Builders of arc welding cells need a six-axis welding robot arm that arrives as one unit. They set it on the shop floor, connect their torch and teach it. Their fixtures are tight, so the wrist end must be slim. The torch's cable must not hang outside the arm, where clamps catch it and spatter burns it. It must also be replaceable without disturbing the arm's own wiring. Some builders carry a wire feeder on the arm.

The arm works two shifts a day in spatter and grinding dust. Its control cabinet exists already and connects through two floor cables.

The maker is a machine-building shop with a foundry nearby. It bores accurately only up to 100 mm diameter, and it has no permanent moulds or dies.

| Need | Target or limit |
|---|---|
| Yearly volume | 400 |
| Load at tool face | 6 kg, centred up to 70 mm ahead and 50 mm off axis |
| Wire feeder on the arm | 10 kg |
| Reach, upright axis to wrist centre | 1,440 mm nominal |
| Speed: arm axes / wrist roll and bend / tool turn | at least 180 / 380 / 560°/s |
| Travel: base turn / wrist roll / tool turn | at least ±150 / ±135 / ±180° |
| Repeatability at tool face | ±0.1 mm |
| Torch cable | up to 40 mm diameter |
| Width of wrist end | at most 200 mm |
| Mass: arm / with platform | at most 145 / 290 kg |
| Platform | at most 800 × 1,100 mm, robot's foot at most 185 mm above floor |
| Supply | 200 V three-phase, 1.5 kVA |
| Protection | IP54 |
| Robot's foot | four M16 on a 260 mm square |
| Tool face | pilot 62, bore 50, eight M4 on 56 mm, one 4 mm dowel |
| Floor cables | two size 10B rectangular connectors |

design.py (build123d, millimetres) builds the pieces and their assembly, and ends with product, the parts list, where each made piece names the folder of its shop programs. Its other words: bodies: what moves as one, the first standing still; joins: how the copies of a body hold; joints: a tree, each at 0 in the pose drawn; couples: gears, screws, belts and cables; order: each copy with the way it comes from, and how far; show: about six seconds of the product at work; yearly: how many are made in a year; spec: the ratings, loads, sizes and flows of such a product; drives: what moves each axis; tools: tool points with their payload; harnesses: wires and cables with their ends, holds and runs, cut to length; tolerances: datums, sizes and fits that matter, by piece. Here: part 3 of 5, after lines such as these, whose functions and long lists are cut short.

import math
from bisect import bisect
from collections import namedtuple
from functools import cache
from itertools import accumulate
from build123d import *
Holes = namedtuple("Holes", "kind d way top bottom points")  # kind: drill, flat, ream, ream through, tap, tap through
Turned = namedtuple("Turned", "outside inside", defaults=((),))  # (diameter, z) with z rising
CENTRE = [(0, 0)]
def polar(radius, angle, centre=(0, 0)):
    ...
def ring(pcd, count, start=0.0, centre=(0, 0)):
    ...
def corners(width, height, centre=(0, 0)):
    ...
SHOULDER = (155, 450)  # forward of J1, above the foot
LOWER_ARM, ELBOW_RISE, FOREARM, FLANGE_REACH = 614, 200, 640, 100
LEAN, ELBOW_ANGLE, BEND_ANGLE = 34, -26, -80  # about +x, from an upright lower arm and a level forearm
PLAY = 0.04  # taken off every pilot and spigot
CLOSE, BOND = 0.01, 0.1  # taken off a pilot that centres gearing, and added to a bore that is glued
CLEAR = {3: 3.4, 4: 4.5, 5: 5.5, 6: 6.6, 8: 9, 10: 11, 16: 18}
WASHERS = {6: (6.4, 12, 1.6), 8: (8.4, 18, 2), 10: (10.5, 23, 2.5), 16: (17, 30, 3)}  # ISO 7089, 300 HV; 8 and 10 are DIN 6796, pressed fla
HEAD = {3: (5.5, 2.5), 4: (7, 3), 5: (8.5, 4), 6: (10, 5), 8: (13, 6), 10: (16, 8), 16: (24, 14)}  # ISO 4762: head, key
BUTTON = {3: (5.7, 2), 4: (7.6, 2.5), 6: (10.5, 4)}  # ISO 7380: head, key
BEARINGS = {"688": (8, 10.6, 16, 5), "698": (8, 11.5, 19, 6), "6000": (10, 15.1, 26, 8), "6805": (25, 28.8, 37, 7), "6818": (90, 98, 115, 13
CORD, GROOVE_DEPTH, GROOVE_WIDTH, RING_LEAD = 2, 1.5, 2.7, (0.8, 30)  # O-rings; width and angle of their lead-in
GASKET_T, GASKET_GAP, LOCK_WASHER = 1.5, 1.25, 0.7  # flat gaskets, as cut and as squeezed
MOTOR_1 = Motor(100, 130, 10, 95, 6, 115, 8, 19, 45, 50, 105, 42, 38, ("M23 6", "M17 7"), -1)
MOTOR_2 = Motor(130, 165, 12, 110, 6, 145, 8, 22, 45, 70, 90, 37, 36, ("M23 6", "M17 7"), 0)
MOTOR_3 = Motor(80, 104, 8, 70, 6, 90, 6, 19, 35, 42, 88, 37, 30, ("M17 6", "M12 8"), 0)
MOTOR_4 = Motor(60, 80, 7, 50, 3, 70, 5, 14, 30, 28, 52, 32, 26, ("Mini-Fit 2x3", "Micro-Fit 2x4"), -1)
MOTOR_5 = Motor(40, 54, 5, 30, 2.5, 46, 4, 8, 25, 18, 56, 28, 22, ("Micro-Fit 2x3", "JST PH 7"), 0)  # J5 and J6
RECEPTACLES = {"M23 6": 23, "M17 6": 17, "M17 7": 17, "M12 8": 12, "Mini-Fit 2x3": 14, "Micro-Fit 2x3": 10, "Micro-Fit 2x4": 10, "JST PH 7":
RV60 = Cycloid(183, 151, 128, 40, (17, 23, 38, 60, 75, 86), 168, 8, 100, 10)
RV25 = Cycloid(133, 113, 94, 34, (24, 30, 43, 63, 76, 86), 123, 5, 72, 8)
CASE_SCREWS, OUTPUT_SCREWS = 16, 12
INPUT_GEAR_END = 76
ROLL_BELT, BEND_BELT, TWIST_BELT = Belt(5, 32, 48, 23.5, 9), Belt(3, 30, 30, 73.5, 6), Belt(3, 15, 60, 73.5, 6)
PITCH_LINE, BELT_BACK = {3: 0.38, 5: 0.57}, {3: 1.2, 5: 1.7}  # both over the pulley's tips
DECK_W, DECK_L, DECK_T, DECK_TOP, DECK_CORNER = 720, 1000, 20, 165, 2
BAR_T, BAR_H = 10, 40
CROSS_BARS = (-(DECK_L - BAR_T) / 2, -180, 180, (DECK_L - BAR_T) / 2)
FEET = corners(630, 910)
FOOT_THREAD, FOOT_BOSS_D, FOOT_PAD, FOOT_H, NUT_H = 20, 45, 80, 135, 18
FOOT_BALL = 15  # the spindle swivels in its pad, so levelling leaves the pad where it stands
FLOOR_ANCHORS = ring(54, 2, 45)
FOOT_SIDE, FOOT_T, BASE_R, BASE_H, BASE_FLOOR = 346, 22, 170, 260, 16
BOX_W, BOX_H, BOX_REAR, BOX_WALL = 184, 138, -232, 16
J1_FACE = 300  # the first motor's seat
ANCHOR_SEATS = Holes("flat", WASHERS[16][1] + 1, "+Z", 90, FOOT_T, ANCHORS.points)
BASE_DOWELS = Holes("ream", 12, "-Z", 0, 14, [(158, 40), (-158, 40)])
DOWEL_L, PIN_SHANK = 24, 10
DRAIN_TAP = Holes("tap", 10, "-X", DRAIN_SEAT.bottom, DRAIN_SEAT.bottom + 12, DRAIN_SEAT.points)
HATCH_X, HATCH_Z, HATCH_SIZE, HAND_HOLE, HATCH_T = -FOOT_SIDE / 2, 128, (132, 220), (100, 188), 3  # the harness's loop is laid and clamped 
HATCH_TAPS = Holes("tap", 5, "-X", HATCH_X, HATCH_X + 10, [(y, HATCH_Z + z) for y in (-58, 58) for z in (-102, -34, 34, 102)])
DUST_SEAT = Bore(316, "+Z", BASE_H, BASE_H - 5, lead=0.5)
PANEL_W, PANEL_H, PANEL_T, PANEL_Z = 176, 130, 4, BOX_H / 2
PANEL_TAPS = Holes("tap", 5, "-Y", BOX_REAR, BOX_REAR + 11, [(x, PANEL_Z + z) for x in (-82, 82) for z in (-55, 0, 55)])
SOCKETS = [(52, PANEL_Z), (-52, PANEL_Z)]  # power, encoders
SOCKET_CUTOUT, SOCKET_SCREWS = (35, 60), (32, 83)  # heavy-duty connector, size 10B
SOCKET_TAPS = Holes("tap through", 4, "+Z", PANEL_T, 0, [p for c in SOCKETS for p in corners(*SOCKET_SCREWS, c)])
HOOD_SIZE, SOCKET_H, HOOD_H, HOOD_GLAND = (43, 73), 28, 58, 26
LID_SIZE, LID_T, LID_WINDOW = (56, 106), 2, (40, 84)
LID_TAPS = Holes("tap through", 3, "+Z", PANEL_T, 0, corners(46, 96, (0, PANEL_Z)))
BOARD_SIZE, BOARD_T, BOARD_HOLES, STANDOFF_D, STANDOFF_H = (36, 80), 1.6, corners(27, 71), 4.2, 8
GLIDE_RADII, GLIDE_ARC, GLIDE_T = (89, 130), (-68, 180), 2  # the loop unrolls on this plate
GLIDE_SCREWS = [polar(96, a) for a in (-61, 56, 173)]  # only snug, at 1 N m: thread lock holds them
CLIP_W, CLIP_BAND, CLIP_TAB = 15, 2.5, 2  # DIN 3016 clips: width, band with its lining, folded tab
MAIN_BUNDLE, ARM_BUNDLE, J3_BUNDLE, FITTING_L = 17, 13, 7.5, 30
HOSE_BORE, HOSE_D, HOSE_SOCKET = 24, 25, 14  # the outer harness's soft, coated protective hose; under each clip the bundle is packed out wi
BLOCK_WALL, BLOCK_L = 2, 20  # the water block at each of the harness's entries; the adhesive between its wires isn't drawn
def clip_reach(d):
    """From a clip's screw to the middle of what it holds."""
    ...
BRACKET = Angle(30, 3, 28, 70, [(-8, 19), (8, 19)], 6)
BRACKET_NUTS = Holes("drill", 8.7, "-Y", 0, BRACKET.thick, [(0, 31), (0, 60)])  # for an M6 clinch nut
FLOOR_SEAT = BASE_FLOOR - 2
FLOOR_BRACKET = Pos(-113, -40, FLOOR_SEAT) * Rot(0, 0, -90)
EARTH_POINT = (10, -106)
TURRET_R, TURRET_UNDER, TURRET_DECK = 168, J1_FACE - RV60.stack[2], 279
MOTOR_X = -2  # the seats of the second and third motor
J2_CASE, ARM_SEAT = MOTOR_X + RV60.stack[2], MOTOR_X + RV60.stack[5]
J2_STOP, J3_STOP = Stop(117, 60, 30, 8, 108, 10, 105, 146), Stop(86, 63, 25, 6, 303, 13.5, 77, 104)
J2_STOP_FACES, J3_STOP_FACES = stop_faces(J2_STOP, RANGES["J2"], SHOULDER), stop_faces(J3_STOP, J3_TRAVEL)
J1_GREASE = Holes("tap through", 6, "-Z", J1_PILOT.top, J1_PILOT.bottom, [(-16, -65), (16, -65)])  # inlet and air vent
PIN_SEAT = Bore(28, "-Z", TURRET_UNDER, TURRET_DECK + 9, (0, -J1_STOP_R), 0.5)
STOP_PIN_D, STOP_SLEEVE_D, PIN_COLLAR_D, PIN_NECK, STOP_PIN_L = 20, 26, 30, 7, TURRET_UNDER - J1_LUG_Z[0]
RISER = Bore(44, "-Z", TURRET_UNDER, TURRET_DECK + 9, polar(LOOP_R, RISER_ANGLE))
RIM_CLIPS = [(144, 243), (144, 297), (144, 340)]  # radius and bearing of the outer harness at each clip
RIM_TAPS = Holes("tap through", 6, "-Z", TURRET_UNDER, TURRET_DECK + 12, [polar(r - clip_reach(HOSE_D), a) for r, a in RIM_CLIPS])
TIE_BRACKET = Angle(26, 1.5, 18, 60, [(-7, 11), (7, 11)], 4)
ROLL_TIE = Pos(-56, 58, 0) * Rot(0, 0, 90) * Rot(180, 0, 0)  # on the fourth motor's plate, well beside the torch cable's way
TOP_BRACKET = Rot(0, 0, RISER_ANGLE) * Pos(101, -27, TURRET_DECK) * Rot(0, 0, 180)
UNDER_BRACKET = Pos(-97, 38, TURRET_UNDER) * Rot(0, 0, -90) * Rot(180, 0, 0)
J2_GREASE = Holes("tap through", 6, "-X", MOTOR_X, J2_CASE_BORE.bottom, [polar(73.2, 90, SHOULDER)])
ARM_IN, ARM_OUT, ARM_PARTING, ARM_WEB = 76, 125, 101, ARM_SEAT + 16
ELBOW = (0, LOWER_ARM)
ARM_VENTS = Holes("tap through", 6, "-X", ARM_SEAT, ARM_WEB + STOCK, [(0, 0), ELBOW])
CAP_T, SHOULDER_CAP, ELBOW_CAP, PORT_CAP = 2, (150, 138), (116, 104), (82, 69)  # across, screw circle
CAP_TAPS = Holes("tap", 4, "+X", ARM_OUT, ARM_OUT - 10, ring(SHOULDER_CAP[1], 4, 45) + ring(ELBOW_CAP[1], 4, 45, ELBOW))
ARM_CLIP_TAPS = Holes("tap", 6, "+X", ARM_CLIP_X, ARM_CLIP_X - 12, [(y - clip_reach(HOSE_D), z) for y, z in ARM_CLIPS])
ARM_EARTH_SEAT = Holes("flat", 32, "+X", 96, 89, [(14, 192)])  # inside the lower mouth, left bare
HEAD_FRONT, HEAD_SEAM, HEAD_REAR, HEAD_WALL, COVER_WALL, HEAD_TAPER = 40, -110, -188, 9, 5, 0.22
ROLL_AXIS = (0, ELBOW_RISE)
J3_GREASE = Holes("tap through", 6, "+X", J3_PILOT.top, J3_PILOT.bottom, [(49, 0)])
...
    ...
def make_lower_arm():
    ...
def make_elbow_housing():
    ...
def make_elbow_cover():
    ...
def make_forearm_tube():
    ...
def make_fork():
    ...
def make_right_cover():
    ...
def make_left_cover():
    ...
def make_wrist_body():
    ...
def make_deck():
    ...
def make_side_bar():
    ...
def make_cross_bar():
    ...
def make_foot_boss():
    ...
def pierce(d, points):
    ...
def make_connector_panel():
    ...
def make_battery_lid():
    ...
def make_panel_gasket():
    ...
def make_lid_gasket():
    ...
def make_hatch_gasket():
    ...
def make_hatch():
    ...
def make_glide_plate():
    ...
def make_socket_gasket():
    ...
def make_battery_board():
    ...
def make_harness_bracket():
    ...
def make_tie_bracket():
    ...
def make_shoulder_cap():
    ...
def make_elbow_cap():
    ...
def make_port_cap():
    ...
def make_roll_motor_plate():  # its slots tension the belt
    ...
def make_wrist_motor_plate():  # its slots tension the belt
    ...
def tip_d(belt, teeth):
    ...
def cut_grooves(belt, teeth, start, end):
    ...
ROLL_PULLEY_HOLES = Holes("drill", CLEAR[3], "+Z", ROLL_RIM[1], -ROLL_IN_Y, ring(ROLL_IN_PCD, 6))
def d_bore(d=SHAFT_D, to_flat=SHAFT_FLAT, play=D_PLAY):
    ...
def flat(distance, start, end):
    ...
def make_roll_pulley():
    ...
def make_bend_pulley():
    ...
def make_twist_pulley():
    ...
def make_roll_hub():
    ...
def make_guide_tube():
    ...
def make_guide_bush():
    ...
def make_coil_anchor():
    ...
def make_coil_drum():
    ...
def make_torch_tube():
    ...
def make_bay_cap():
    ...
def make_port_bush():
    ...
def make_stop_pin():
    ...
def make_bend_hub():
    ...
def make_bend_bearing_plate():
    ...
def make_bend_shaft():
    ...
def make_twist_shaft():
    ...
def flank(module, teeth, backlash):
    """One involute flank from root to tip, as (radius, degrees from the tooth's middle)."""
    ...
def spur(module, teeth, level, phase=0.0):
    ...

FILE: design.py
def cut_teeth(teeth, start, end):
    """Leaves a spur gear's teeth of the blank between these levels; a tooth stands on +x."""
    disc(GEAR_MODULE * (teeth + 4), start, end, GEAR_MODULE * (teeth - 4), mode=Mode.SUBTRACT)
    with BuildPart(mode=Mode.PRIVATE) as rim:
        extrude(spur(GEAR_MODULE, teeth, start), end - start, dir=(0, 0, 1))
        disc(GEAR_MODULE * (teeth - 5), start, end, mode=Mode.SUBTRACT)
    add(rim.part)


def make_pinion_shaft():
    with BuildPart() as part:
        turn(PINION_SHAFT)
        cut_teeth(PINION_TEETH, GEAR_Y - 0.5, GEAR_Y + GEAR_W + 0.5)
        drill(BEVEL_PIN)
    return part.part


def make_ring_gear():
    with BuildPart() as part:
        turn(RING_GEAR)
        cut_teeth(RING_TEETH, GEAR_Y, GEAR_Y + GEAR_W)
    return part.part


def make_eccentric_sleeve():
    with BuildPart() as part:
        turn(SLEEVE)
        bore(SLEEVE_BORE)
        slab(on("-Y", ECCENTRIC - SLEEVE_FLAT, (0, sum(SLEEVE_SLOT) / 2)), SLEEVE_D, SLEEVE_SLOT[1] - SLEEVE_SLOT[0], 5, mode=Mode.SUBTRACT)
    return part.part


def make_bearing_spacer():
    with BuildPart() as part:
        turn(SPACER)
    return part.part


def make_lock_ring():
    with BuildPart() as part:
        turn(LOCK_RING)
        notch(LOCK_SLOT)
    return part.part


def make_bearing_retainer():
    with BuildPart() as part:
        turn(RETAINER)
        drill(RETAINER_HOLES)
    return part.part


# ================================================================ the wrist's nose
def make_tool_flange():
    with BuildPart() as part:
        turn(TOOL_FLANGE)
        disc(FLANGE_D, *SNAP_GROOVE[1:], SNAP_GROOVE[0], mode=Mode.SUBTRACT)
        drill(TOOL_TAPS, TOOL_DOWEL)
    return part.part


def make_nose_cap():
    with BuildPart() as part:
        turn(NOSE_CAP)
        drill(*NOSE_CAP_HOLES)
        notch(NOSE_MARK)
    return part.part


# ================================================================ bought: standard parts
def shank(d, length):
    tip = min(0.12 * d, 0.6)
    return [(0, -length), (d - 2 * tip, -length), (d, tip - length), (d, 0)]


@cache
def cap_screw(d, length):
    head, key = HEAD[d]
    with BuildPart() as part:
        spin([*shank(d, length), (head, 0), (head, 0.9 * d), (head - 0.18 * d, d), (0, d)])
        hexagon(key, 0.45 * d, d, Mode.SUBTRACT)
    return part.part


@cache
def button_screw(d, length):
    head, key = BUTTON[d]
    with BuildPart() as part:
        spin([*shank(d, length), (head, 0), (head, 0.08 * d), (0.9 * head, 0.22 * d), (0.42 * head, 0.55 * d), (0, 0.55 * d)])
        hexagon(key, 0.22 * d, d, Mode.SUBTRACT)
    return part.part


@cache
def set_screw(d, length):
    with BuildPart() as part:
        spin([*shank(d, length), (0, 0)])
        hexagon(d / 2, -0.39 * length, 0, Mode.SUBTRACT)
    return part.part


@cache
def plain_ring(inside, outside, width):
    with BuildPart() as part:
        disc(outside, 0, width, inside)
    return part.part


def split_ring(inside, outside, width, gap):
    with BuildPart() as part:
        disc(outside, 0, width, inside)
        slab(on("+X", 0), gap, 4 * width, outside, mode=Mode.SUBTRACT)
    return part.part


def inner_ring(size):
    inside, shoulder, _, width = BEARINGS[size]
    return plain_ring(inside, shoulder, width)


def ball_track(size, mode, play=0):
    inside, _, outside, width = BEARINGS[size]
    with Locations((0, 0, width / 2)):
        Torus((inside + outside) / 4, (outside - inside) / 7 + play, mode=mode)


def make_roll_bearing_inner():  # with its balls
    with BuildPart() as part:
        add(inner_ring("6818"))
        ball_track("6818", Mode.ADD)
    return part.part


def make_roll_bearing_outer():
    with BuildPart() as part:
        add(outer_ring("6818"))
        ball_track("6818", Mode.SUBTRACT, CLOSE)
    return part.part


def outer_ring(size):
    _, shoulder, outside, width = BEARINGS[size]
    race = outside - (shoulder - BEARINGS[size][0])
    with BuildPart() as part:
        spin([(shoulder + 0.2, 0.3), (race, 0.3), (race, 0), (outside, 0), (outside, width), (race, width), (race, width - 0.3), (shoulder + 0.2, width - 0.3)])
    return part.part


@cache
def o_ring(inside, cord=CORD):
    with BuildPart() as part:
        Torus((inside + cord) / 2, cord / 2)
    return part.part


def lip_seal(shaft, outside, width):
    with BuildPart() as part:
        spin([(shaft + 1, 0), (outside, 0), (outside, width), (outside - 2.4, width), (outside - 2.4, 1.2), (shaft + 3, 1.2), (shaft + 2.4, width - 0.6), (shaft, width - 0.6), (shaft, width - 1.6)])
    return part.part


def make_dust_seal():  # as fitted; free, its lip stands 1.5 higher
    d, high = DUST_SEAT.d, TURRET_UNDER - DUST_SEAT.bottom
    with BuildPart() as part:
        spin([(d - 10, 0), (d, 0), (d, 4), (d - 5, 4), (d - 1, high), (d - 4, high), (d - 10, 4)])
    return part.part


def make_dowel():
    with BuildPart() as part:
        shank, head = PIN_SHANK + 0.02, BASE_DOWELS.d - 0.01  # p6 and g6
        turn(Turned([(shank - 2, 0), (shank, 1), (shank, DOWEL_L / 2), (head, DOWEL_L / 2), (head, DOWEL_L - 1.2), (head - 2.4, DOWEL_L)]))
    return part.part


@cache
def dowel_pin(d, length):
    with BuildPart() as part:
        Cylinder(d / 2, length, align=(Align.CENTER, Align.CENTER, Align.MIN))
        chamfer(part.edges().filter_by(GeomType.CIRCLE), d / 10)
    return part.part


def make_diamond_pin():
    with BuildPart() as part:
        add(make_dowel())
        for side in ("+X", "-X"):
            slab(on(side, outward(side).X * 2, (0, DOWEL_L)), 20, DOWEL_L, 10, mode=Mode.SUBTRACT)
    return part.part


def make_key():
    with BuildPart() as part:
        with BuildSketch():
            SlotOverall(KEY_L, KEY_W, 90)
        extrude(amount=KEY_W)
    return part.part


def make_foot():
    with BuildPart() as part:
        spin([(0, FOOT_BALL), (11, FOOT_BALL), (11, 24), (FOOT_THREAD, 24), (FOOT_THREAD, FOOT_H - 1), (FOOT_THREAD - 2, FOOT_H), (0, FOOT_H)])
        hexagon(27, 24, 38)
        with Locations((0, 0, FOOT_BALL)):
            Sphere(FOOT_BALL / 2)
    return part.part


def make_foot_pad():
    with BuildPart() as part:
        spin([(0, 0), (FOOT_PAD, 0), (FOOT_PAD, 12), (FOOT_PAD - 10, 16), (36, 16), (24, 22), (14, 22), (12, FOOT_BALL), (0, FOOT_BALL)], radii={2: 5})
        with Locations((0, 0, FOOT_BALL)):
            Sphere(FOOT_BALL / 2, mode=Mode.SUBTRACT)
        pierce(CLEAR[8], FLOOR_ANCHORS)
    return part.part


def make_clinch_nut():
    with BuildPart() as part:
        spin([(6, -0.9), (BRACKET_NUTS.d, -0.9), (BRACKET_NUTS.d, 0), (11, 0), (11, 4), (6, 4)])
    return part.part


def make_foot_nut():
    with BuildPart() as part:
        hexagon(30, 0, NUT_H)
        spin([(FOOT_THREAD, 0), (30, 0), (35, 2), (35, NUT_H - 2), (30, NUT_H), (FOOT_THREAD, NUT_H)], mode=Mode.INTERSECT)
    return part.part


@cache
def make_grease_nipple():  # DIN 71412 A
    with BuildPart() as part:
        spin([*shank(6, 5.5), (6, 4), (4.5, 5), (4.5, 6), (6.5, 7.5), (4.5, 10), (0, 10)])
        hexagon(7, 0, 3)
    return part.part


@cache
def screw_plug(d):
    with BuildPart() as part:
        spin([*shank(d, 8), (d + 4, 0), (d + 4, 3), (0, 3)])
        hexagon(d / 2, 0, 3, Mode.SUBTRACT)
    return part.part


@cache
def stud_buffer(stop):
    with BuildPart() as part:
        spin([*shank(stop.stud, 2 * stop.stud), (stop.buffer, 0), (stop.buffer, stop.buffer), (0, stop.buffer)], radii={5: 3})
    return part.part


@cache
def make_buffer():
    with BuildPart() as part:
        spin([(8.4, 0), (BUFFER_D, 0), (BUFFER_D, BUFFER_H), (14, BUFFER_H), (14, BUFFER_SEAT), (8.4, BUFFER_SEAT)], radii={2: 2})
    return part.part


# ================================================================ bought: motors. The shaft points along +z from the flange's face.
def sockets(motor):
    """For the power and the encoder socket: its foot on the motor, its mouth, the way out, and its size."""
    length = motor.stator_l + motor.brake_l
    power = -16 if motor is MOTOR_5 else motor.brake_l / 2 - length
    out = []
    for plug, y, z in zip(motor.plugs, (motor.side / 2, 0.42 * motor.side), (power, -length - motor.encoder_l / 2)):
        size = RECEPTACLES[plug]
        mouth = (motor.facing * size * 0.7, y + 0.75 * size, z) if motor.facing else (0, y + 0.6 * size, z)
        out.append(((0, y, z), mouth, (motor.facing, 0, 0) if motor.facing else (0, 1, 0), size))
    return out


def receptacle(motor, which):
    (_, y, z), mouth, way, size = sockets(motor)[which]
    slab(on("+Y", y - 4, (0, z)), size + 2, size + 2, 4 + (1.3 * size if motor.facing else 2), 2)
    plane = Plane(mouth, x_dir=(0, 0, 1), z_dir=way)
    if motor.plugs[which][1].isdigit():
        disc(size, -0.6 * size, 0, plane=plane)
    else:
        slab(plane, size, max(size + 5, 16), -0.6 * size)


def seal_groove(d, level):
    disc(d + 1, level - GROOVE_WIDTH / 2, level + GROOVE_WIDTH / 2, d - 2 * GROOVE_DEPTH, mode=Mode.SUBTRACT)


@cache
def motor_case(motor):
    length = motor.stator_l + motor.brake_l
    with BuildPart() as part:
        slab(Plane.XY, motor.side, motor.side, -length)
        disc(motor.corner, -length, 0, mode=Mode.INTERSECT)
        with BuildSketch(Plane.XY.offset(-motor.flange)):
            with PolarLocations(motor.pcd / 2 + 10, 4, 45):
                SlotCenterToCenter(20, HEAD[motor.screw][0] + 2)
            with PolarLocations(motor.pcd / 2 + 10, 4, 45):
                Rectangle(21, motor.side)
        extrude(amount=-length, mode=Mode.SUBTRACT)
        for seam in (-2 * motor.flange, -motor.stator_l):
            with BuildSketch(Plane.XY.offset(seam)):
                Rectangle(motor.side + 2, motor.side + 2)
                Rectangle(motor.side - 1, motor.side - 1, mode=Mode.SUBTRACT)
            extrude(amount=1, mode=Mode.SUBTRACT)
        spin([(0, 0), (motor.pilot - PLAY, 0), (motor.pilot - PLAY, motor.pilot_h - 0.5), (motor.pilot - 1, motor.pilot_h), (0, motor.pilot_h)])
        if motor.pilot_h > 2 * GROOVE_WIDTH:
            seal_groove(motor.pilot, motor.pilot_h / 2)
        receptacle(motor, 0)
        spin([(0, 10), (motor.shaft + 0.1, 10), (motor.shaft + 0.1, -motor.flange), (motor.rotor + 1, -motor.flange), (motor.rotor + 1, 6 - motor.stator_l), (motor.shaft + 0.1, 6 - motor.stator_l),
              (motor.shaft + 0.1, -motor.stator_l), (0.78 * motor.side, -motor.stator_l), (0.78 * motor.side, -length), (0, -length)], mode=Mode.SUBTRACT)
        drill(Holes("drill", CLEAR[motor.screw], "+Z", 0, -motor.flange, ring(motor.pcd, 4, 45)))
    return part.part


def shaft_tap(motor):
    return Holes("tap", 6, "+Z", motor.shaft_l, motor.shaft_l - 14, CENTRE)


@cache
def motor_rotor(motor):
    with BuildPart() as part:
        disc(motor.shaft, -motor.stator_l - motor.brake_l - 8, motor.shaft_l)
        disc(motor.shaft + 4, 6.1 - motor.stator_l, -motor.flange - 0.1)
        disc(motor.rotor, 12 - motor.stator_l, -motor.flange - 6)
        if motor.shaft > MOTOR_4.shaft:
            slab(on("+X", 0, (0, motor.shaft_l - 14)), 6, 22, motor.shaft / 2 + 2.5, 2.9)  # its key, DIN 6885
            drill(shaft_tap(motor))
        else:
            flat(motor.shaft / 2 - 0.5, 7, motor.shaft_l)
    return part.part


@cache
def motor_brake(motor):
    with BuildPart() as part:
        disc(0.78 * motor.side, -motor.stator_l - motor.brake_l, -motor.stator_l, motor.shaft + 1)
    return part.part


@cache
def motor_encoder(motor):
    start, d = -motor.stator_l - motor.brake_l, 0.88 * motor.side
    with BuildPart() as part:
        spin([(0, start), (d, start), (d - 3, start - motor.encoder_l), (0, start - motor.encoder_l)], radii={2: motor.side / 16})
        receptacle(motor, 1)
        disc(motor.shaft + 1, start - 9, start, mode=Mode.SUBTRACT)
    return part.part


# ================================================================ bought: gearing
def output_taps(rv):
    return Holes("tap", rv.out_screw, "+Z", rv.stack[5], rv.stack[5] - 20, ring(rv.out_pcd, OUTPUT_SCREWS, 15))


@cache
def cycloid_case(rv):
    _, start, seat, back, end, _ = rv.stack
    with BuildPart() as part:
        spin([(rv.output + 0.1, start), (rv.pilot - 1, start), (rv.pilot - PLAY, start + 0.5), (rv.pilot - PLAY, seat), (rv.flange, seat), (rv.flange, back), (rv.pilot - PLAY, back), (rv.pilot - PLAY, end - 1),
              (rv.pilot - 2, end), (rv.output + 0.1, end), (rv.output + 0.1, back), (rv.output - 10, back), (rv.output - 10, seat), (rv.output + 0.1, seat)])
        seal_groove(rv.pilot, seat - 7)
        drill(Holes("drill", CLEAR[rv.case_screw], "+Z", back, seat, ring(rv.case_pcd, CASE_SCREWS, 11.25)))
    return part.part


@cache
def cycloid_output(rv):
    start, case, seat, back, _, end = rv.stack
    d = rv.output - PLAY
    with BuildPart() as part:
        spin([(rv.hole, start), (d - 12, start), (d - 12, case), (d, case), (d, seat - 0.1), (d - 10.1, seat - 0.1), (d - 10.1, back + 0.1), (d, back + 0.1), (d, end - 0.5), (d - 1, end), (rv.hole, end)])
        disc(rv.hole + 10 + 2 * GROOVE_WIDTH, end - GROOVE_DEPTH, end, rv.hole + 10, mode=Mode.SUBTRACT)
        drill(output_taps(rv))
    return part.part


def input_gear(rv, motor):
    with BuildPart() as part:
        disc(rv.hole - 3, 8, 54)
        extrude(spur(1.5, 12, 54), INPUT_GEAR_END - 54, dir=(0, 0, 1))
        spin([(0, 8), (motor.shaft + 1, 8), (motor.shaft, 8.5), (motor.shaft, motor.shaft_l), (CLEAR[6], motor.shaft_l), (CLEAR[6], INPUT_GEAR_END), (0, INPUT_GEAR_END)], mode=Mode.SUBTRACT)
        slab(on("+X", 0, (0, motor.shaft_l / 2)), 6, motor.shaft_l, motor.shaft / 2 + 2.8, mode=Mode.SUBTRACT)
    return part.part


ROLL_OUT_TAPS = Holes("tap", 5, "+Z", ROLL_OUT_Y, ROLL_OUT_Y - 11, ROLL_HUB_HOLES[0].points)
ROLL_IN_TAPS = Holes("tap", 3, "-Z", ROLL_IN_Y, ROLL_IN_Y + 9, ROLL_PULLEY_HOLES.points)

BEND_OUT_TAPS = Holes("tap", 3, "-Z", BEND_OUT_X, BEND_OUT_X + 7, BEND_OUT_SCREWS)


def make_roll_case():
    with BuildPart() as part:
        spin([(ROLL_IN_D + 0.1, -8), (ROLL_BORE.d - 1, -8), (ROLL_BORE.d - 1, ROLL_SEAT_Y), (ROLL_D - 1, ROLL_SEAT_Y), (ROLL_D - PLAY, ROLL_SEAT_Y + 0.5), (ROLL_D - PLAY, HEAD_FRONT), (ROLL_OUT_D + 0.1, HEAD_FRONT),
              (ROLL_OUT_D + 0.1, 29), (ROLL_OUT_D + 6.1, 26), (ROLL_OUT_D + 0.1, 23), (ROLL_OUT_D + 0.1, 16), (ROLL_IN_D + 0.1, 16), (ROLL_IN_D + 0.1, 6.1), (ROLL_IN_D + 6.1, 6.1), (ROLL_IN_D + 6.1, -0.1), (ROLL_IN_D + 0.1, -0.1)])
        points = ring(ROLL_CASE_PCD, 12, 15)
        drill(Holes("flat", 7.5, "+Z", HEAD_FRONT, ROLL_SCREW_Y, points), Holes("drill", CLEAR[4], "+Z", ROLL_SCREW_Y, ROLL_SEAT_Y, points))
    return part.part


def make_roll_output():
    d = ROLL_OUT_D - PLAY
    with BuildPart() as part:
        spin([(ROLL_IN_D + 0.6, 17), (d, 17), (d, 23), (d + 6, 26), (d, 29), (d, ROLL_OUT_Y - 0.5), (d - 1, ROLL_OUT_Y), (SPIGOT_D, ROLL_OUT_Y), (SPIGOT_D, ROLL_OUT_Y - 4), (ROLL_HOLLOW, ROLL_OUT_Y - 4), (ROLL_HOLLOW, 34), (ROLL_IN_D + 0.6, 34)])
        drill(ROLL_OUT_TAPS)
    return part.part


def make_roll_input():
    with BuildPart() as part:
        spin([(ROLL_HOLLOW, ROLL_IN_Y), (ROLL_IN_D - 1, ROLL_IN_Y), (ROLL_IN_D - PLAY, ROLL_IN_Y + 0.5), (ROLL_IN_D - PLAY, 33.5), (ROLL_HOLLOW, 33.5)])
        disc(ROLL_IN_D + 6, 0, 6, ROLL_HOLLOW + 2)
        drill(ROLL_IN_TAPS)
    return part.part


def make_bend_flexspline():
    """The hat-shaped flexspline with the crossed roller bearing's outer ring."""
    with BuildPart() as part:
        spin([(BEND_OUT_D + 0.1, BEND_SEAT_X), (BEND_D - CLOSE, BEND_SEAT_X), (BEND_D - CLOSE, BEND_END_X), (BEND_HOLLOW - 1.6, BEND_END_X), (BEND_HOLLOW - 1.6, BEND_SEAT_X), (BEND_HOLLOW - 0.4, BEND_SEAT_X),
              (BEND_HOLLOW - 0.4, BEND_END_X - 0.6), (BEND_OUT_D + 0.1, BEND_END_X - 0.6), (BEND_OUT_D + 0.1, 60), (BEND_OUT_D + 4.1, 58), (BEND_OUT_D + 0.1, 56)])
        drill(BEND_PLATE_HOLES._replace(bottom=BEND_SEAT_X))
    return part.part


def make_bend_spline():
    with BuildPart() as part:
        spin([(BEND_HOLLOW + 1, BEND_OUT_X), (BEND_OUT_D, BEND_OUT_X), (BEND_OUT_D, 56), (BEND_OUT_D + 4, 58), (BEND_OUT_D, 60), (BEND_OUT_D, BEND_END_X - 1.5), (BEND_HOLLOW, BEND_END_X - 1.5), (BEND_HOLLOW, BEND_OUT_X + 0.5)])
        drill(BEND_OUT_TAPS)
    return part.part


def make_wave_generator():
    with BuildPart() as part:
        spin([(SHAFT_D + 0.6, BEND_SEAT_X), (BEND_HOLLOW - 2, BEND_SEAT_X), (BEND_HOLLOW - 2, 58), (18, 58), (18, 63), (11.5, 63), (11.5, 64), (SHAFT_D, 64), (SHAFT_D, BEND_SEAT_X + 0.3)])
        slab(on("+X", 0, (0, KEY_AT)), KEY_W, 20, SHAFT_D / 2 + 1, mode=Mode.SUBTRACT)
    return part.part


def motor_pulley(belt, motor, middle):
    """A flanged stock pulley with a set screw in its hub; the belt runs `middle` from the motor's face."""
    d, start, end = tip_d(belt, belt.small), middle - belt.width / 2 - 1, middle + belt.width / 2 + 1
    with BuildPart() as part:
        disc(d, start, end)
        cut_grooves(belt, belt.small, start, end)
        disc(d + 5, start - 1, start)
        disc(d + 5, end, end + 1)
        disc(motor.shaft + 8, 6.5, start - 1)
        disc(motor.shaft, 0, end + 1, mode=Mode.SUBTRACT)
        drill(hub_tap(motor))
    return part.part


def hub_tap(motor):
    return Holes("tap through", 4, "+X", motor.shaft / 2 + 4, motor.shaft / 2 - 0.5, [(0, 10.5)])


def timing_belt(belt, motor_at):
    wheels = [((0, 0), tip_d(belt, belt.large) / 2), (motor_at, tip_d(belt, belt.small) / 2)]
    with BuildPart() as part:
        extrude(hull(Plane.XY, wheels, BELT_BACK[belt.pitch]), belt.width)
        extrude(hull(Plane.XY, wheels), belt.width, mode=Mode.SUBTRACT)
    return part.part


def bevel_teeth(teeth, mate, back, phase=0.0):
    """A straight bevel gear with its apex at the origin; `back` closes its outline behind the heel."""
    cone, reach = math.atan2(teeth, mate), BEVEL_MODULE * math.hypot(teeth, mate) / 2
    toe, virtual = 1 - BEVEL_FACE / reach, teeth / math.cos(cone)

    def rim(height, share=1.0):
        return 2 * share * (reach * math.sin(cone) + height * math.cos(cone)), share * (reach * math.cos(cone) - height * math.sin(cone))

    front = rim(-1.5 * BEVEL_MODULE, toe)
    spin([(0, front[1]), front, rim(BEVEL_MODULE, toe), rim(BEVEL_MODULE), rim(-1.5 * BEVEL_MODULE), *back])
    side = [polar(r, 180 / virtual - a) for r, a in flank(BEVEL_MODULE, virtual, BEVEL_BACKLASH)]
    side.append((side[-1][0] + 0.5, side[-1][1] + 0.2))
    gap = [(rim(u - BEVEL_MODULE * virtual / 2), v) for u, v in side + [(u, -v) for u, v in side[::-1]]]
    cutter = Solid.make_loft([Wire.make_polygon([(s * d / 2, s * v, s * z) for (d, z), v in gap]) for s in (toe - 0.05, 1.03)], ruled=True)
    with PolarLocations(0, teeth, phase):
        add(cutter, mode=Mode.SUBTRACT)


def make_bevel_wheel():
    with BuildPart() as part:
        bevel_teeth(*BEVEL_TEETH[::-1], [(26, 10.5), (BEVEL_HUB, 10.5), (BEVEL_HUB, PINION_BEARINGS[0]), (0, PINION_BEARINGS[0])])
        disc(BEVEL_WHEEL_D, 0, 20, SHAFT_D, mode=Mode.INTERSECT)
        drill(BEVEL_PIN._replace(top=BEVEL_HUB, bottom=-BEVEL_HUB))
    return part.part


def make_bevel_pinion():
    with BuildPart() as part:
        bevel_teeth(*BEVEL_TEETH, [(11, 16.4), (11, BEVEL_BACK - OFFSET), (0, BEVEL_BACK - OFFSET)], 180 / BEVEL_TEETH[0])
        extrude(d_bore(BEVEL_BORE, BEVEL_FLAT, CLOSE), 20, mode=Mode.SUBTRACT)
    return part.part


# ================================================================ bought: connectors and cable fittings
@cache
def make_socket_housing():
    with BuildPart() as part:
        slab(Plane.XY, HOOD_SIZE[0], HOOD_SIZE[1] + 20, 4, 4)
        slab(Plane.XY, *HOOD_SIZE, SOCKET_H, 5)
        slab(Plane.XY, *SOCKET_CUTOUT, SOCKET_H, 2, mode=Mode.SUBTRACT)
        for side in (-1, 1):  # the two locking levers
            with BuildSketch(on("+Z", SOCKET_H - 10, (0, side * 28))):
                RectangleRounded(HOOD_SIZE[0] + 4, 22, 2)
                with Locations((0, -side * 28)):
                    RectangleRounded(*HOOD_SIZE, 5, mode=Mode.SUBTRACT)
                with Locations(*corners(*SOCKET_SCREWS, (0, -side * 28))):
                    Circle(3.8, mode=Mode.SUBTRACT)
            extrude(amount=20)
        pierce(CLEAR[4], corners(*SOCKET_SCREWS))
    return part.part


@cache
def make_socket_insert():
    with BuildPart() as part:
        slab(Plane.XY, *SOCKET_CUTOUT, SOCKET_H, 2)
    return part.part


@cache
def make_plug_hood():
    with BuildPart() as part:
        slab(Plane.XY, *HOOD_SIZE, HOOD_H, 5)
        fillet(part.edges().group_by(Axis.Z)[-1], 4)
        hexagon(30, HOOD_H, HOOD_H + 16)
        spin([(0, HOOD_H), (28, HOOD_H), (28, HOOD_H + HOOD_GLAND), (0, HOOD_H + HOOD_GLAND)], radii={2: 4})
        slab(Plane.XY.offset(20), *SOCKET_CUTOUT, HOOD_H - 24, 2, mode=Mode.SUBTRACT)
    return part.part


def clip_eye(d):
    return clip_reach(d), 0, d / 2 + CLIP_BAND


@cache
def p_clip(d):
    x, _, z = clip_eye(d)
    with BuildPart() as part:
        slab(on("+Z", 0, ((x - 5) / 2, 0)), x + 9, CLIP_W, CLIP_TAB)
        disc(d + 2 * CLIP_BAND - 0.2, -CLIP_W / 2, CLIP_W / 2, d, on("+Y", 0, (x, z)))
        pierce(6.4, CENTRE)
    return part.part


def water_block(bundle):
    return plain_ring(bundle, bundle + 2 * BLOCK_WALL, BLOCK_L)


def make_grommet():
    block = MAIN_BUNDLE + 2 * BLOCK_WALL
    with BuildPart() as part:
        spin([(block, 6), (block + 5, 6), (RISER.d + 5, 3), (RISER.d + 5, 0), (RISER.d, 0), (RISER.d, -16), (36, -16), (block, -10)])
    return part.part


def split_gland(bundle, start, mouth):
    """Its insert closes on the water block that begins at start."""
    block = bundle + 2 * BLOCK_WALL
    with BuildPart() as part:
        spin([(0, -12), (FITTING.d, -12), (FITTING.d, 0), (30, 0), (30, 8), (37, 8), (37, FITTING_L), (0, FITTING_L)], radii={6: 2})
        hexagon(32, 0, 7)
        spin([(0, -12), (19, -12), (19, start), (block, start), (block, start + BLOCK_L), (mouth, start + BLOCK_L), (mouth, FITTING_L + 1), (0, FITTING_L + 1)], mode=Mode.SUBTRACT)
    return part.part


AT_BASE = AT_TURRET = Pos(0, 0, DECK_TOP)
AT_ARM = AT_TURRET * Pos(0, *SHOULDER) * Rot(LEAN, 0, 0)
AT_ELBOW = AT_ARM * Pos(0, *ELBOW) * Rot(ELBOW_ANGLE, 0, 0)
AT_FOREARM = AT_ELBOW * Pos(0, 0, ELBOW_RISE)
AT_FORK = AT_FOREARM * Pos(0, FOREARM, 0)
AT_WRIST = AT_FORK * Rot(BEND_ANGLE, 0, 0)


def at(frame, way, level, point=(0, 0)):
    return frame * on(way, level, point).location


def each(frame, holes, level=None, way=None):
    return [frame * place for place in seats(holes, level, way)]


def on_washer(d):
    return Pos(0, 0, WASHERS[d][2])


def motor_screws(drive, motor):
    return [at(drive, "-Z", -motor.flange, p) for p in ring(motor.pcd, 4, 45)]


def case_screws(drive, rv):
    return [at(drive, "+Z", rv.stack[3], p) for p in ring(rv.case_pcd, CASE_SCREWS, 11.25)]


DRIVE_1 = at(AT_TURRET, "-Z", J1_FACE)
DRIVE_2 = at(AT_TURRET, "+X", MOTOR_X, SHOULDER) * Rot(0, 0, 90)
DRIVE_3 = at(AT_ELBOW, "+X", MOTOR_X)
DRIVE_4 = at(AT_ELBOW, "+Y", J4_PLATE_Y - J4_PLATE_T, J4_MOTOR) * Rot(0, 0, 180)
CASE_4 = DRIVE_4 * Rot(0, 0, -90)  # its sockets lie on the left, clear of the coil's drum
DRIVE_5 = at(AT_FORK, "-X", -PLATE_X, BEND_MOTOR)
DRIVE_6 = at(AT_FORK, "+X", PLATE_X, TWIST_MOTOR) * Rot(0, 0, 180)
OUTPUT_2, OUTPUT_3 = at(AT_ARM, "+X", MOTOR_X), at(AT_ARM, "+X", MOTOR_X, ELBOW)
AT_ROLL, AT_ROLL_PULLEY = at(AT_FOREARM, "+Y", 0), at(AT_FOREARM, "-Y", 0)
AT_BEND, AT_RETAINER, AT_CHEEK, AT_TRUNNION = at(AT_FORK, "-X", 0), at(AT_FORK, "+X", 0), at(AT_WRIST, "-X", 0), at(AT_WRIST, "+X", 0)
AT_NOSE, AT_PINION = at(AT_WRIST, "+Y", 0), at(AT_WRIST, "+Y", 0, (OFFSET, 0))
AT_PANEL = at(AT_BASE, "-Y", BOX_REAR - GASKET_GAP)
ON_PANEL = PANEL_T + GASKET_GAP
AT_SOCKETS = [at(AT_PANEL, "+Z", ON_PANEL, p) for p in SOCKETS]
AT_LID = at(AT_PANEL, "+Z", ON_PANEL + LID_T, (0, PANEL_Z)) * Rot(0, 180, 0)
AT_BRACKETS = [AT_BASE * FLOOR_BRACKET, AT_TURRET * UNDER_BRACKET, AT_TURRET * TOP_BRACKET]
AT_TIE, AT_BAY_CAP, AT_STOP_PIN = DRIVE_4 * ROLL_TIE, at(AT_FORK, "+Y", GAP_END), at(AT_TURRET, "-Z", TURRET_UNDER, PIN_SEAT.centre)
AT_SLEEVE, AT_HATCH = at(AT_WRIST, "+Y", 0, CASE_BORES[0].centre), at(AT_BASE, "-X", HATCH_X, (0, HATCH_Z))
AT_RISER, AT_FITTING, AT_GLAND = at(AT_TURRET, "+Z", TURRET_DECK, RISER.centre), each(AT_ELBOW, FITTING)[0], each(AT_ELBOW, GLAND)[0]
RISER_BLOCK, FITTING_BLOCK, GLAND_BLOCK = -12, FITTING_L - HOSE_SOCKET - BLOCK_L, FITTING_L - BLOCK_L
HARNESS_CLIPS = [each(AT_BRACKETS[0], BRACKET_NUTS)[0] * Rot(0, 0, -90),
                 each(AT_BRACKETS[1], BRACKET_NUTS, BRACKET.thick, "+Y")[1] * Rot(0, 0, -90), each(AT_BRACKETS[2], BRACKET_NUTS)[1] * Rot(0, 0, 180)]
OUTER_CLIPS = [*(place * Rot(0, 0, a) for place, (_, a) in zip(each(AT_TURRET, RIM_TAPS, TURRET_DECK, "+Z"), RIM_CLIPS)), *each(AT_ARM, ARM_CLIP_TAPS)]
DRUM_FEET = [at(AT_ROLL_PULLEY, "+Z", J4_PLATE_T - J4_PLATE_Y, p) for p in DRUM_LEGS]
AT_BUFFER = each(AT_ELBOW, J4_STOP_TAP)[0]
J1_PORTS = each(AT_TURRET, J1_GREASE, J1_GREASE.bottom, "+Z")
AT_EARTHS = [at(AT_BASE, "+Z", FLOOR_SEAT, EARTH_POINT), *each(AT_ARM, ARM_EARTH_SEAT, ARM_EARTH_SEAT.bottom)]
SMALL_BEARINGS = [AT_BEND * Pos(0, 0, 44), AT_BEND * Pos(0, 0, 64)]
WRIST_BELT_AT = BEND_BELT.start + BEND_BELT.width / 2 - PLATE_X
ROLL_BELT_AT = J4_PLATE_T - J4_PLATE_Y - ROLL_BELT.start - ROLL_BELT.width / 2
OUTPUT_GRIP = ARM_WEB - ARM_SEAT
MAIN_OUTPUT_SEATS = [p for d in (DRIVE_1, OUTPUT_2) for p in each(d, output_taps(RV60), RV60.stack[5] + OUTPUT_GRIP)]
ELBOW_OUTPUT_SEATS = each(OUTPUT_3, output_taps(RV25), RV25.stack[5] + OUTPUT_GRIP)
TUBE_SCREW_SEATS, FORK_SCREW_SEATS = each(AT_FOREARM, TUBE_HOLES, TUBE_HOLES.bottom, "+Y"), each(AT_FORK, FORK_HOLES, FORK_HOLES.bottom, "+Y")
UNDER_DECK = DECK_TOP - DECK_T

if __name__ == "__main__":
    assembly = Compound(children=[
        Pos(0, 0, UNDER_DECK) * make_deck(),  # Deck-1
        *[Pos(s * (DECK_W - BAR_T) / 2, 0, UNDER_DECK - BAR_H / 2) * make_side_bar() for s in (-1, 1)],  # Side bar
        *[Pos(0, y, UNDER_DECK - BAR_H / 2) * make_cross_bar() for y in CROSS_BARS],  # Cross bar
        *[Pos(*p, UNDER_DECK - BAR_H) * make_foot_boss() for p in FEET],  # Foot boss
        *[Pos(*p, 0) * make_foot() for p in FEET],  # Levelling foot
        *[Pos(*p, 0) * make_foot_pad() for p in FEET],  # Foot pad
        *[Pos(*p, UNDER_DECK - BAR_H - NUT_H) * make_foot_nut() for p in FEET],  # Foot nut
        Pos(*BASE_DOWELS.points[0], DECK_TOP - DOWEL_L / 2) * make_dowel(),  # Dowel-1
        Pos(*BASE_DOWELS.points[1], DECK_TOP - DOWEL_L / 2) * make_diamond_pin(),  # Diamond pin-1
        AT_BASE * make_base(),  # Base-1
        *[p * plain_ring(*WASHERS[16]) for p in each(AT_BASE, ANCHOR_SEATS, FOOT_T)],  # Anchor washer
        *[p * on_washer(16) * cap_screw(16, 45) for p in each(AT_BASE, ANCHOR_SEATS, FOOT_T)],  # Anchor screw
        at(AT_BASE, "+Z", DUST_SEAT.bottom) * make_dust_seal(),  # Dust seal-1
        *[p * plain_ring(6.4, 11, LOCK_WASHER) for p in AT_EARTHS],  # Earth lock washer
        *[p * Pos(0, 0, LOCK_WASHER) * cap_screw(6, 12) for p in AT_EARTHS],  # Earth screw
        at(AT_BASE, "+Z", BASE_FLOOR) * make_glide_plate(),  # Glide plate-1
        *[at(AT_BASE, "+Z", BASE_FLOOR + GLIDE_T, p) * button_screw(6, 12) for p in GLIDE_SCREWS],  # Glide plate screw
        each(AT_BASE, DRAIN_TAP)[0] * screw_plug(10),  # Drain plug-1
        AT_HATCH * make_hatch_gasket(),  # Hatch gasket-1
        AT_HATCH * Pos(0, 0, GASKET_GAP) * make_hatch(),  # Hatch-1
        *[p * cap_screw(5, 12) for p in each(AT_BASE, HATCH_TAPS, HATCH_X - GASKET_GAP - HATCH_T)],  # Hatch screw
        at(AT_BASE, "-Y", BOX_REAR, (0, PANEL_Z)) * make_panel_gasket(),  # Panel gasket-1
        at(AT_PANEL, "+Z", PANEL_T, (0, PANEL_Z)) * make_lid_gasket(),  # Lid gasket-1
        *[at(AT_PANEL, "+Z", PANEL_T, p) * make_socket_gasket() for p in SOCKETS],  # Socket gasket
        AT_PANEL * make_connector_panel(),  # Connector panel-1
        *[p * cap_screw(5, 12) for p in each(AT_BASE, PANEL_TAPS, BOX_REAR - ON_PANEL)],  # Panel screw
        *[p * make_socket_housing() for p in AT_SOCKETS],  # Socket housing
        *[p * make_socket_insert() for p in AT_SOCKETS],  # Socket insert
        *[p * Pos(0, 0, SOCKET_H) * make_plug_hood() for p in AT_SOCKETS],  # Plug hood
        *[p * cap_screw(4, 10) for p in each(AT_PANEL, SOCKET_TAPS, ON_PANEL + 4)],  # Socket screw
        AT_LID * make_battery_lid(),  # Battery lid-1
        *[p * button_screw(3, 8) for p in each(AT_PANEL, LID_TAPS, ON_PANEL + LID_T)],  # Lid screw
        *[AT_LID * Pos(*p) * plain_ring(3, STANDOFF_D, STANDOFF_H) for p in BOARD_HOLES],  # Standoff
        AT_LID * Pos(0, 0, STANDOFF_H) * make_battery_board(),  # Battery board-1
        *[AT_LID * Pos(*p, STANDOFF_H + BOARD_T) * button_screw(3, 8) for p in BOARD_HOLES],  # Board screw
        AT_TURRET * make_turret(),  # Turret-1
        *[p * cycloid_case(RV60) for p in (DRIVE_1, DRIVE_2)],  # Main reducer case
        *[p * cycloid_output(RV60) for p in (DRIVE_1, OUTPUT_2)],  # Main reducer output
        *[p * cap_screw(8, 35) for d in (DRIVE_1, DRIVE_2) for p in case_screws(d, RV60)],  # Main case screw
        *[p * plain_ring(*WASHERS[10]) for p in MAIN_OUTPUT_SEATS],  # Main output washer
        *[p * on_washer(10) * cap_screw(10, 35) for p in MAIN_OUTPUT_SEATS],  # Main output screw
        *[p * Pos(0, 0, RV60.stack[2] - 7) * o_ring(RV60.pilot - 2 * GROOVE_DEPTH) for p in (DRIVE_1, DRIVE_2)],  # Main case O-ring
        *[p * Pos(0, 0, RV60.stack[5] - GROOVE_DEPTH + CORD / 2) * o_ring(RV60.hole + 10) for p in (DRIVE_1, OUTPUT_2)],  # Main output O-ring
        DRIVE_1 * motor_case(MOTOR_1),  # J1 motor stator-1
        DRIVE_1 * motor_rotor(MOTOR_1),  # J1 motor rotor-1
        DRIVE_1 * motor_brake(MOTOR_1),  # J1 brake-1
        DRIVE_1 * motor_encoder(MOTOR_1),  # J1 encoder-1
        DRIVE_1 * Pos(0, 0, MOTOR_1.pilot_h / 2) * o_ring(MOTOR_1.pilot - 2 * GROOVE_DEPTH),  # J1 pilot O-ring-1
        DRIVE_1 * input_gear(RV60, MOTOR_1),  # J1 input gear-1
        DRIVE_2 * motor_case(MOTOR_2),  # J2 motor stator-1
        DRIVE_2 * motor_rotor(MOTOR_2),  # J2 motor rotor-1
        DRIVE_2 * motor_brake(MOTOR_2),  # J2 brake-1
        DRIVE_2 * motor_encoder(MOTOR_2),  # J2 encoder-1
        DRIVE_2 * Pos(0, 0, MOTOR_2.pilot_h / 2) * o_ring(MOTOR_2.pilot - 2 * GROOVE_DEPTH),  # J2 pilot O-ring-1
        DRIVE_2 * input_gear(RV60, MOTOR_2),  # J2 input gear-1
        *[p * Pos(0, 0, INPUT_GEAR_END) * cap_screw(6, 40) for p in (DRIVE_1, DRIVE_2)],  # Main input screw
        *[p * cap_screw(8, 18) for p in motor_screws(DRIVE_1, MOTOR_1)],  # Turret motor screw
        *[p * cap_screw(8, 25) for p in motor_screws(DRIVE_2, MOTOR_2)],  # Main motor screw
        *[p * make_harness_bracket() for p in AT_BRACKETS],  # Harness bracket
        *[at(p, "-Z", -BRACKET.thick) * make_clinch_nut() for p in HARNESS_CLIPS],  # Clinch nut
        *[b * Pos(*p, BRACKET.thick) * cap_screw(6, 12) for b in AT_BRACKETS for p in BRACKET.holes],  # Thread-locked bracket screw
        AT_RISER * make_grommet(),  # Grommet-1
        AT_RISER * Pos(0, 0, RISER_BLOCK) * water_block(MAIN_BUNDLE),  # Riser water block-1
        *[p * p_clip(MAIN_BUNDLE) for p in HARNESS_CLIPS],  # Harness clip
        *[p * p_clip(HOSE_D) for p in OUTER_CLIPS],  # Outer clip
        *[p * Pos(0, 0, CLIP_TAB) * cap_screw(6, 12) for p in HARNESS_CLIPS + OUTER_CLIPS],  # Clip screw
        AT_STOP_PIN * make_stop_pin(),  # Stop pin-1
        AT_STOP_PIN * Pos(0, 0, PIN_NECK) * plain_ring(STOP_PIN_D, STOP_SLEEVE_D, STOP_PIN_L - PIN_NECK),  # Stop sleeve-1
        *[AT_TURRET * p * stud_buffer(J2_STOP) for p in J2_STOP_FACES],  # Shoulder buffer
        *[AT_ELBOW * p * stud_buffer(J3_STOP) for p in J3_STOP_FACES],  # Elbow buffer
        AT_BUFFER * make_buffer(),  # Stop buffer-1
        AT_BUFFER * Pos(0, 0, BUFFER_SEAT) * cap_screw(8, 35),  # Buffer screw-1
        each(AT_ELBOW, LIFTING_TAP)[0] * set_screw(12, 12),  # Eyebolt hole plug-1
        *[p * make_grease_nipple() for p in J1_PORTS[:1] + each(AT_TURRET, J2_GREASE) + each(AT_ELBOW, J3_GREASE, MOTOR_X, "-X")],  # Grease nipple
        *[p * screw_plug(6) for p in J1_PORTS[1:] + each(AT_ARM, ARM_VENTS, ARM_WEB, "+X")],  # Vent screw
        AT_ARM * make_lower_arm(),  # Lower arm-1
        at(AT_ARM, "+X", ARM_OUT) * make_shoulder_cap(),  # Shoulder cap-1
        at(AT_ARM, "+X", ARM_OUT, ELBOW) * make_elbow_cap(),  # Elbow cap-1
        *[p * button_screw(4, 10) for p in each(AT_ARM, CAP_TAPS, ARM_OUT + CAP_T) + each(AT_ELBOW, PORT_TAPS, HEAD_REAR - CAP_T)],  # Cap screw
        AT_ELBOW * make_elbow_housing(),  # Elbow housing-1
        DRIVE_3 * cycloid_case(RV25),  # Elbow reducer case-1
        OUTPUT_3 * cycloid_output(RV25),  # Elbow reducer output-1
        *[p * cap_screw(5, 30) for p in case_screws(DRIVE_3, RV25)],  # Elbow case screw
        *[p * plain_ring(*WASHERS[8]) for p in ELBOW_OUTPUT_SEATS],  # Elbow output washer
        *[p * on_washer(8) * cap_screw(8, 35) for p in ELBOW_OUTPUT_SEATS],  # Elbow output screw
        DRIVE_3 * Pos(0, 0, RV25.stack[2] - 7) * o_ring(RV25.pilot - 2 * GROOVE_DEPTH),  # Elbow case O-ring-1
        OUTPUT_3 * Pos(0, 0, RV25.stack[5] - GROOVE_DEPTH + CORD / 2) * o_ring(RV25.hole + 10),  # Elbow output O-ring-1
        DRIVE_3 * motor_case(MOTOR_3),  # J3 motor stator-1
        DRIVE_3 * motor_rotor(MOTOR_3),  # J3 motor rotor-1
        DRIVE_3 * motor_brake(MOTOR_3),  # J3 brake-1
        DRIVE_3 * motor_encoder(MOTOR_3),  # J3 encoder-1
        DRIVE_3 * Pos(0, 0, MOTOR_3.pilot_h / 2) * o_ring(MOTOR_3.pilot - 2 * GROOVE_DEPTH),  # J3 pilot O-ring-1
        DRIVE_3 * input_gear(RV25, MOTOR_3),  # J3 input gear-1
        DRIVE_3 * Pos(0, 0, INPUT_GEAR_END) * cap_screw(6, 50),  # Elbow input screw-1
        *[p * cap_screw(6, 18) for p in motor_screws(DRIVE_3, MOTOR_3)],  # Elbow motor screw
        AT_FITTING * split_gland(ARM_BUNDLE, FITTING_BLOCK, HOSE_D),  # Harness gland-1
        AT_FITTING * Pos(0, 0, FITTING_BLOCK) * water_block(ARM_BUNDLE),  # Elbow water block-1
        AT_GLAND * split_gland(J3_BUNDLE, GLAND_BLOCK, GLAND.d),  # Cable gland-1
        AT_GLAND * Pos(0, 0, GLAND_BLOCK) * water_block(J3_BUNDLE),  # Branch water block-1
        AT_ELBOW * make_elbow_cover(),  # Elbow cover-1
        *[p * cap_screw(5, 30) for p in each(AT_ELBOW, COVER_WELLS, COVER_WELLS.bottom)],  # Elbow cover screw
        at(AT_ELBOW, "-Y", HEAD_REAR, ROLL_AXIS) * make_port_cap(),  # Port cap-1
        at(AT_FOREARM, "+Y", HEAD_REAR) * make_port_bush(),  # Port bush-1
        AT_ROLL * make_roll_case(),  # Roll reducer case-1
        AT_ROLL * make_roll_output(),  # Roll reducer output-1
        AT_ROLL * make_roll_input(),  # Roll wave generator-1

        *[p * cap_screw(4, 30) for p in each(AT_ELBOW, ROLL_TAPS, ROLL_SCREW_Y)],  # Roll case screw
        AT_ROLL_PULLEY * make_roll_pulley(),  # Roll pulley-1
        *[p * cap_screw(3, 25) for p in each(AT_ROLL_PULLEY, ROLL_PULLEY_HOLES)],  # Roll pulley screw
        CASE_4 * motor_case(MOTOR_4),  # J4 motor stator-1
        DRIVE_4 * motor_rotor(MOTOR_4),  # J4 motor rotor-1
        CASE_4 * motor_brake(MOTOR_4),  # J4 brake-1
        CASE_4 * motor_encoder(MOTOR_4),  # J4 encoder-1
        DRIVE_4 * make_roll_motor_plate(),  # Roll motor plate-1
        *[p * cap_screw(5, 12) for p in motor_screws(DRIVE_4, MOTOR_4)],  # Roll motor screw
        *[p * cap_screw(6, 16) for p in each(AT_ELBOW, J4_PLATE_TAPS, J4_PLATE_Y - J4_PLATE_T)],  # Roll plate screw
        DRIVE_4 * motor_pulley(ROLL_BELT, MOTOR_4, ROLL_BELT_AT),  # Roll drive pulley-1
        AT_ROLL_PULLEY * Pos(0, 0, ROLL_BELT.start) * timing_belt(ROLL_BELT, (0, J4_MOTOR[1] - ELBOW_RISE)),  # Roll belt-1
        AT_TIE * make_tie_bracket(),  # Tie bracket-1
        *[AT_TIE * Pos(*p, TIE_BRACKET.thick) * button_screw(4, 6) for p in TIE_BRACKET.holes],  # Tie bracket screw
        AT_ROLL * make_roll_hub(),  # Roll hub-1
        *[p * cap_screw(5, 55) for p in each(AT_ROLL, ROLL_HUB_HOLES[0], ROLL_HUB_HOLES[0].bottom)],  # Roll hub screw
        AT_ROLL * Pos(0, 0, ROLL_BEARING_Y) * make_roll_bearing_inner(),  # Roll bearing inner-1
        AT_ROLL * Pos(0, 0, ROLL_BEARING_Y) * make_roll_bearing_outer(),  # Roll bearing outer-1
        AT_ROLL * make_guide_tube(),  # Guide tube-1
        AT_ROLL * make_guide_bush(),  # Guide bush-1
        AT_FOREARM * make_forearm_tube(),  # Forearm tube-1
        *[p * plain_ring(*WASHERS[6]) for p in TUBE_SCREW_SEATS + FORK_SCREW_SEATS],  # Forearm washer
        *[p * on_washer(6) * cap_screw(6, 25) for p in TUBE_SCREW_SEATS],  # Forearm screw
        *[p * on_washer(6) * cap_screw(6, 30) for p in FORK_SCREW_SEATS],  # Fork screw
        *[each(AT_FOREARM, holes, holes.bottom)[0] * dowel_pin(5, 16) for holes in TUBE_DOWELS],  # Forearm dowel
        AT_FORK * make_fork(),  # Fork-1
        AT_BAY_CAP * Pos(0, 0, TORCH_END) * make_torch_tube(),  # Torch tube-1
        AT_BAY_CAP * Pos(0, 0, (TORCH_GROOVE.top + TORCH_GROOVE.bottom) / 2) * o_ring(TORCH_D, TORCH_CORD),  # Torch tube O-ring-1
        each(AT_BAY_CAP, CLAMP_HOLE)[0] * cap_screw(4, 16),  # Tube clamp screw-1
        AT_ROLL_PULLEY * make_coil_anchor(),  # Coil anchor-1
        AT_ROLL_PULLEY * make_coil_drum(),  # Coil drum-1
        *[p * plain_ring(4.3, DRUM_SPACER_D, DRUM_LEG_L) for p in DRUM_FEET],  # Drum spacer
        *[p * Pos(0, 0, DRUM_LEG_L) * cap_screw(4, 40) for p in DRUM_FEET],  # Drum screw
        AT_BAY_CAP * make_bay_cap(),  # Bay cap-1
        *[p * button_screw(4, 10) for p in each(AT_FORK, BAY_CAP_TAPS, GAP_END + BAY_CAP_T)],  # Bay cap screw
        AT_FORK * make_right_cover(),  # Right cover-1
        AT_FORK * make_left_cover(),  # Left cover-1
        *[p * button_screw(4, 10) for holes, s in zip(SIDE_TAPS, (1, -1)) for p in each(AT_FORK, holes, s * SIDE_SEAT)],  # Side cover screw
        *[p * motor_case(MOTOR_5) for p in (DRIVE_5, DRIVE_6)],  # Wrist motor stator
        *[p * motor_rotor(MOTOR_5) for p in (DRIVE_5, DRIVE_6)],  # Wrist motor rotor
        *[p * motor_brake(MOTOR_5) for p in (DRIVE_5, DRIVE_6)],  # Wrist brake
        *[p * motor_encoder(MOTOR_5) for p in (DRIVE_5, DRIVE_6)],  # Wrist encoder
        *[p * make_wrist_motor_plate() for p in (DRIVE_5, DRIVE_6)],  # Wrist motor plate
        *[p * cap_screw(4, 10) for d in (DRIVE_5, DRIVE_6) for p in motor_screws(d, MOTOR_5)],  # Wrist motor screw
        *[p * cap_screw(4, 12) for holes, s in zip(LEDGE_TAPS[::-1], (-1, 1)) for p in each(AT_FORK, holes, s * (PLATE_X + PLATE_T))],  # Wrist plate screw
        DRIVE_5 * motor_pulley(BEND_BELT, MOTOR_5, WRIST_BELT_AT),  # Bend drive pulley-1
        DRIVE_6 * motor_pulley(TWIST_BELT, MOTOR_5, WRIST_BELT_AT),  # Twist drive pulley-1
        *[each(d, hub_tap(m), hub_tap(m).bottom + 4)[0] * set_screw(4, 4) for d, m in ((DRIVE_4, MOTOR_4), (DRIVE_5, MOTOR_5), (DRIVE_6, MOTOR_5))],  # Pulley set screw
        at(AT_FORK, "+X", -BEND_BELT.start - BEND_BELT.width) * timing_belt(BEND_BELT, BEND_MOTOR),  # Bend belt-1
        at(AT_FORK, "+X", TWIST_BELT.start) * timing_belt(TWIST_BELT, TWIST_MOTOR),  # Twist belt-1
        AT_BEND * make_bend_flexspline(),  # Bend flexspline-1
        AT_CHEEK * make_bend_spline(),  # Bend circular spline-1
        AT_BEND * make_wave_generator(),  # Bend wave generator-1
        AT_CHEEK * make_bend_hub(),  # Bend hub-1
        *[p * cap_screw(3, 12) for p in each(AT_CHEEK, BEND_HUB_HOLES[1])],  # Bend hub screw
        AT_BEND * make_bend_bearing_plate(),  # Bend bearing plate-1
        *[p * cap_screw(3, 22) for p in each(AT_BEND, BEND_PLATE_HOLES)],  # Bend case screw
        AT_BEND * make_bend_shaft(),  # Bend shaft-1
        at(AT_BEND, "+X", SHAFT_D / 2 - KEY_DEPTH, (0, KEY_AT)) * make_key(),  # Key-1
        AT_BEND * make_bend_pulley(),  # Bend pulley-1
        *[p * inner_ring("688") for p in SMALL_BEARINGS],  # Input bearing inner
        *[p * outer_ring("688") for p in SMALL_BEARINGS],  # Input bearing outer
        *[p * Pos(0, 0, PULLEY_FACE) * plain_ring(3.2, 11, 1) for p in (AT_BEND, AT_TRUNNION)],  # End washer
        *[p * Pos(0, 0, PULLEY_FACE + 1) * button_screw(3, 8) for p in (AT_BEND, AT_TRUNNION)],  # Thread-locked end screw
        AT_WRIST * make_wrist_body(),  # Wrist body-1
        *[p * cap_screw(5, 16) for p in each(AT_WRIST, CHEEK_SPOTS, CHEEK_SPOTS.bottom)],  # Cheek screw
        each(AT_CHEEK, BEND_HUB_HOLES[-1], BEND_HUB_HOLES[-1].bottom)[0] * dowel_pin(4, 12),  # Cheek dowel-1
        *[each(AT_WRIST, port)[0] * screw_plug(6) for port in GEAR_PORTS],  # Gear port plug
        at(AT_FORK, "+X", SUPPORT_X) * inner_ring("6805"),  # Support bearing inner-1
        at(AT_FORK, "+X", SUPPORT_X) * outer_ring("6805"),  # Support bearing outer-1
        AT_RETAINER * make_bearing_retainer(),  # Bearing retainer-1
        *[p * button_screw(3, 8) for p in each(AT_RETAINER, RETAINER_HOLES)],  # Retainer screw
        AT_TRUNNION * make_twist_shaft(),  # Twist shaft-1
        AT_TRUNNION * Pos(0, 0, OFFSET) * make_bevel_pinion(),  # Bevel pinion-1
        AT_TRUNNION * Pos(0, 0, BEVEL_BACK - SHIM) * plain_ring(17.1, TRUNNION_BORES[0].d - 0.1, SHIM),  # Pinion shim-1
        AT_TRUNNION * make_lock_ring(),  # Lock ring-1
        *[AT_TRUNNION * Pos(0, 0, x) * inner_ring("698") for x in TWIST_BEARINGS],  # Twist bearing inner
        *[AT_TRUNNION * Pos(0, 0, x) * outer_ring("698") for x in TWIST_BEARINGS],  # Twist bearing outer
        AT_TRUNNION * make_twist_pulley(),  # Twist pulley-1
        AT_PINION * make_pinion_shaft(),  # Pinion shaft-1
        AT_PINION * make_bevel_wheel(),  # Bevel wheel-1
        each(AT_PINION, BEVEL_PIN, -BEVEL_PIN_L / 2)[0] * split_ring(1.5, BEVEL_PIN.d, BEVEL_PIN_L, 0.2),  # Spring pin-1
        *[AT_PINION * Pos(0, 0, y) * inner_ring("6000") for y in PINION_BEARINGS],  # Pinion bearing inner
        *[AT_PINION * Pos(0, 0, y) * outer_ring("6000") for y in PINION_BEARINGS],  # Pinion bearing outer
        AT_PINION * make_bearing_spacer(),  # Bearing spacer-1
        AT_SLEEVE * make_eccentric_sleeve(),  # Eccentric sleeve-1
        AT_SLEEVE * Pos(0, 0, SLEEVE_END) * plain_ring(22, SLEEVE_D - 0.2, SHIM),  # Sleeve shim-1
        *[p * set_screw(4, 6) for p in each(AT_WRIST, CASE_TAPS, SLEEVE_FLAT + 6)],  # Sleeve set screw
        AT_SLEEVE * Pos(0, 0, CASE_REAR) * plain_ring(0, CASE_BORES[0].d, 4),  # Sealing cap-1
        AT_NOSE * make_tool_flange(),  # Tool flange-1
        AT_NOSE * make_ring_gear(),  # Ring gear-1
        AT_NOSE * Pos(0, 0, SNAP_GROOVE[1]) * split_ring(SNAP_GROOVE[0], 58.6, 1.5, 4),  # Snap ring-1
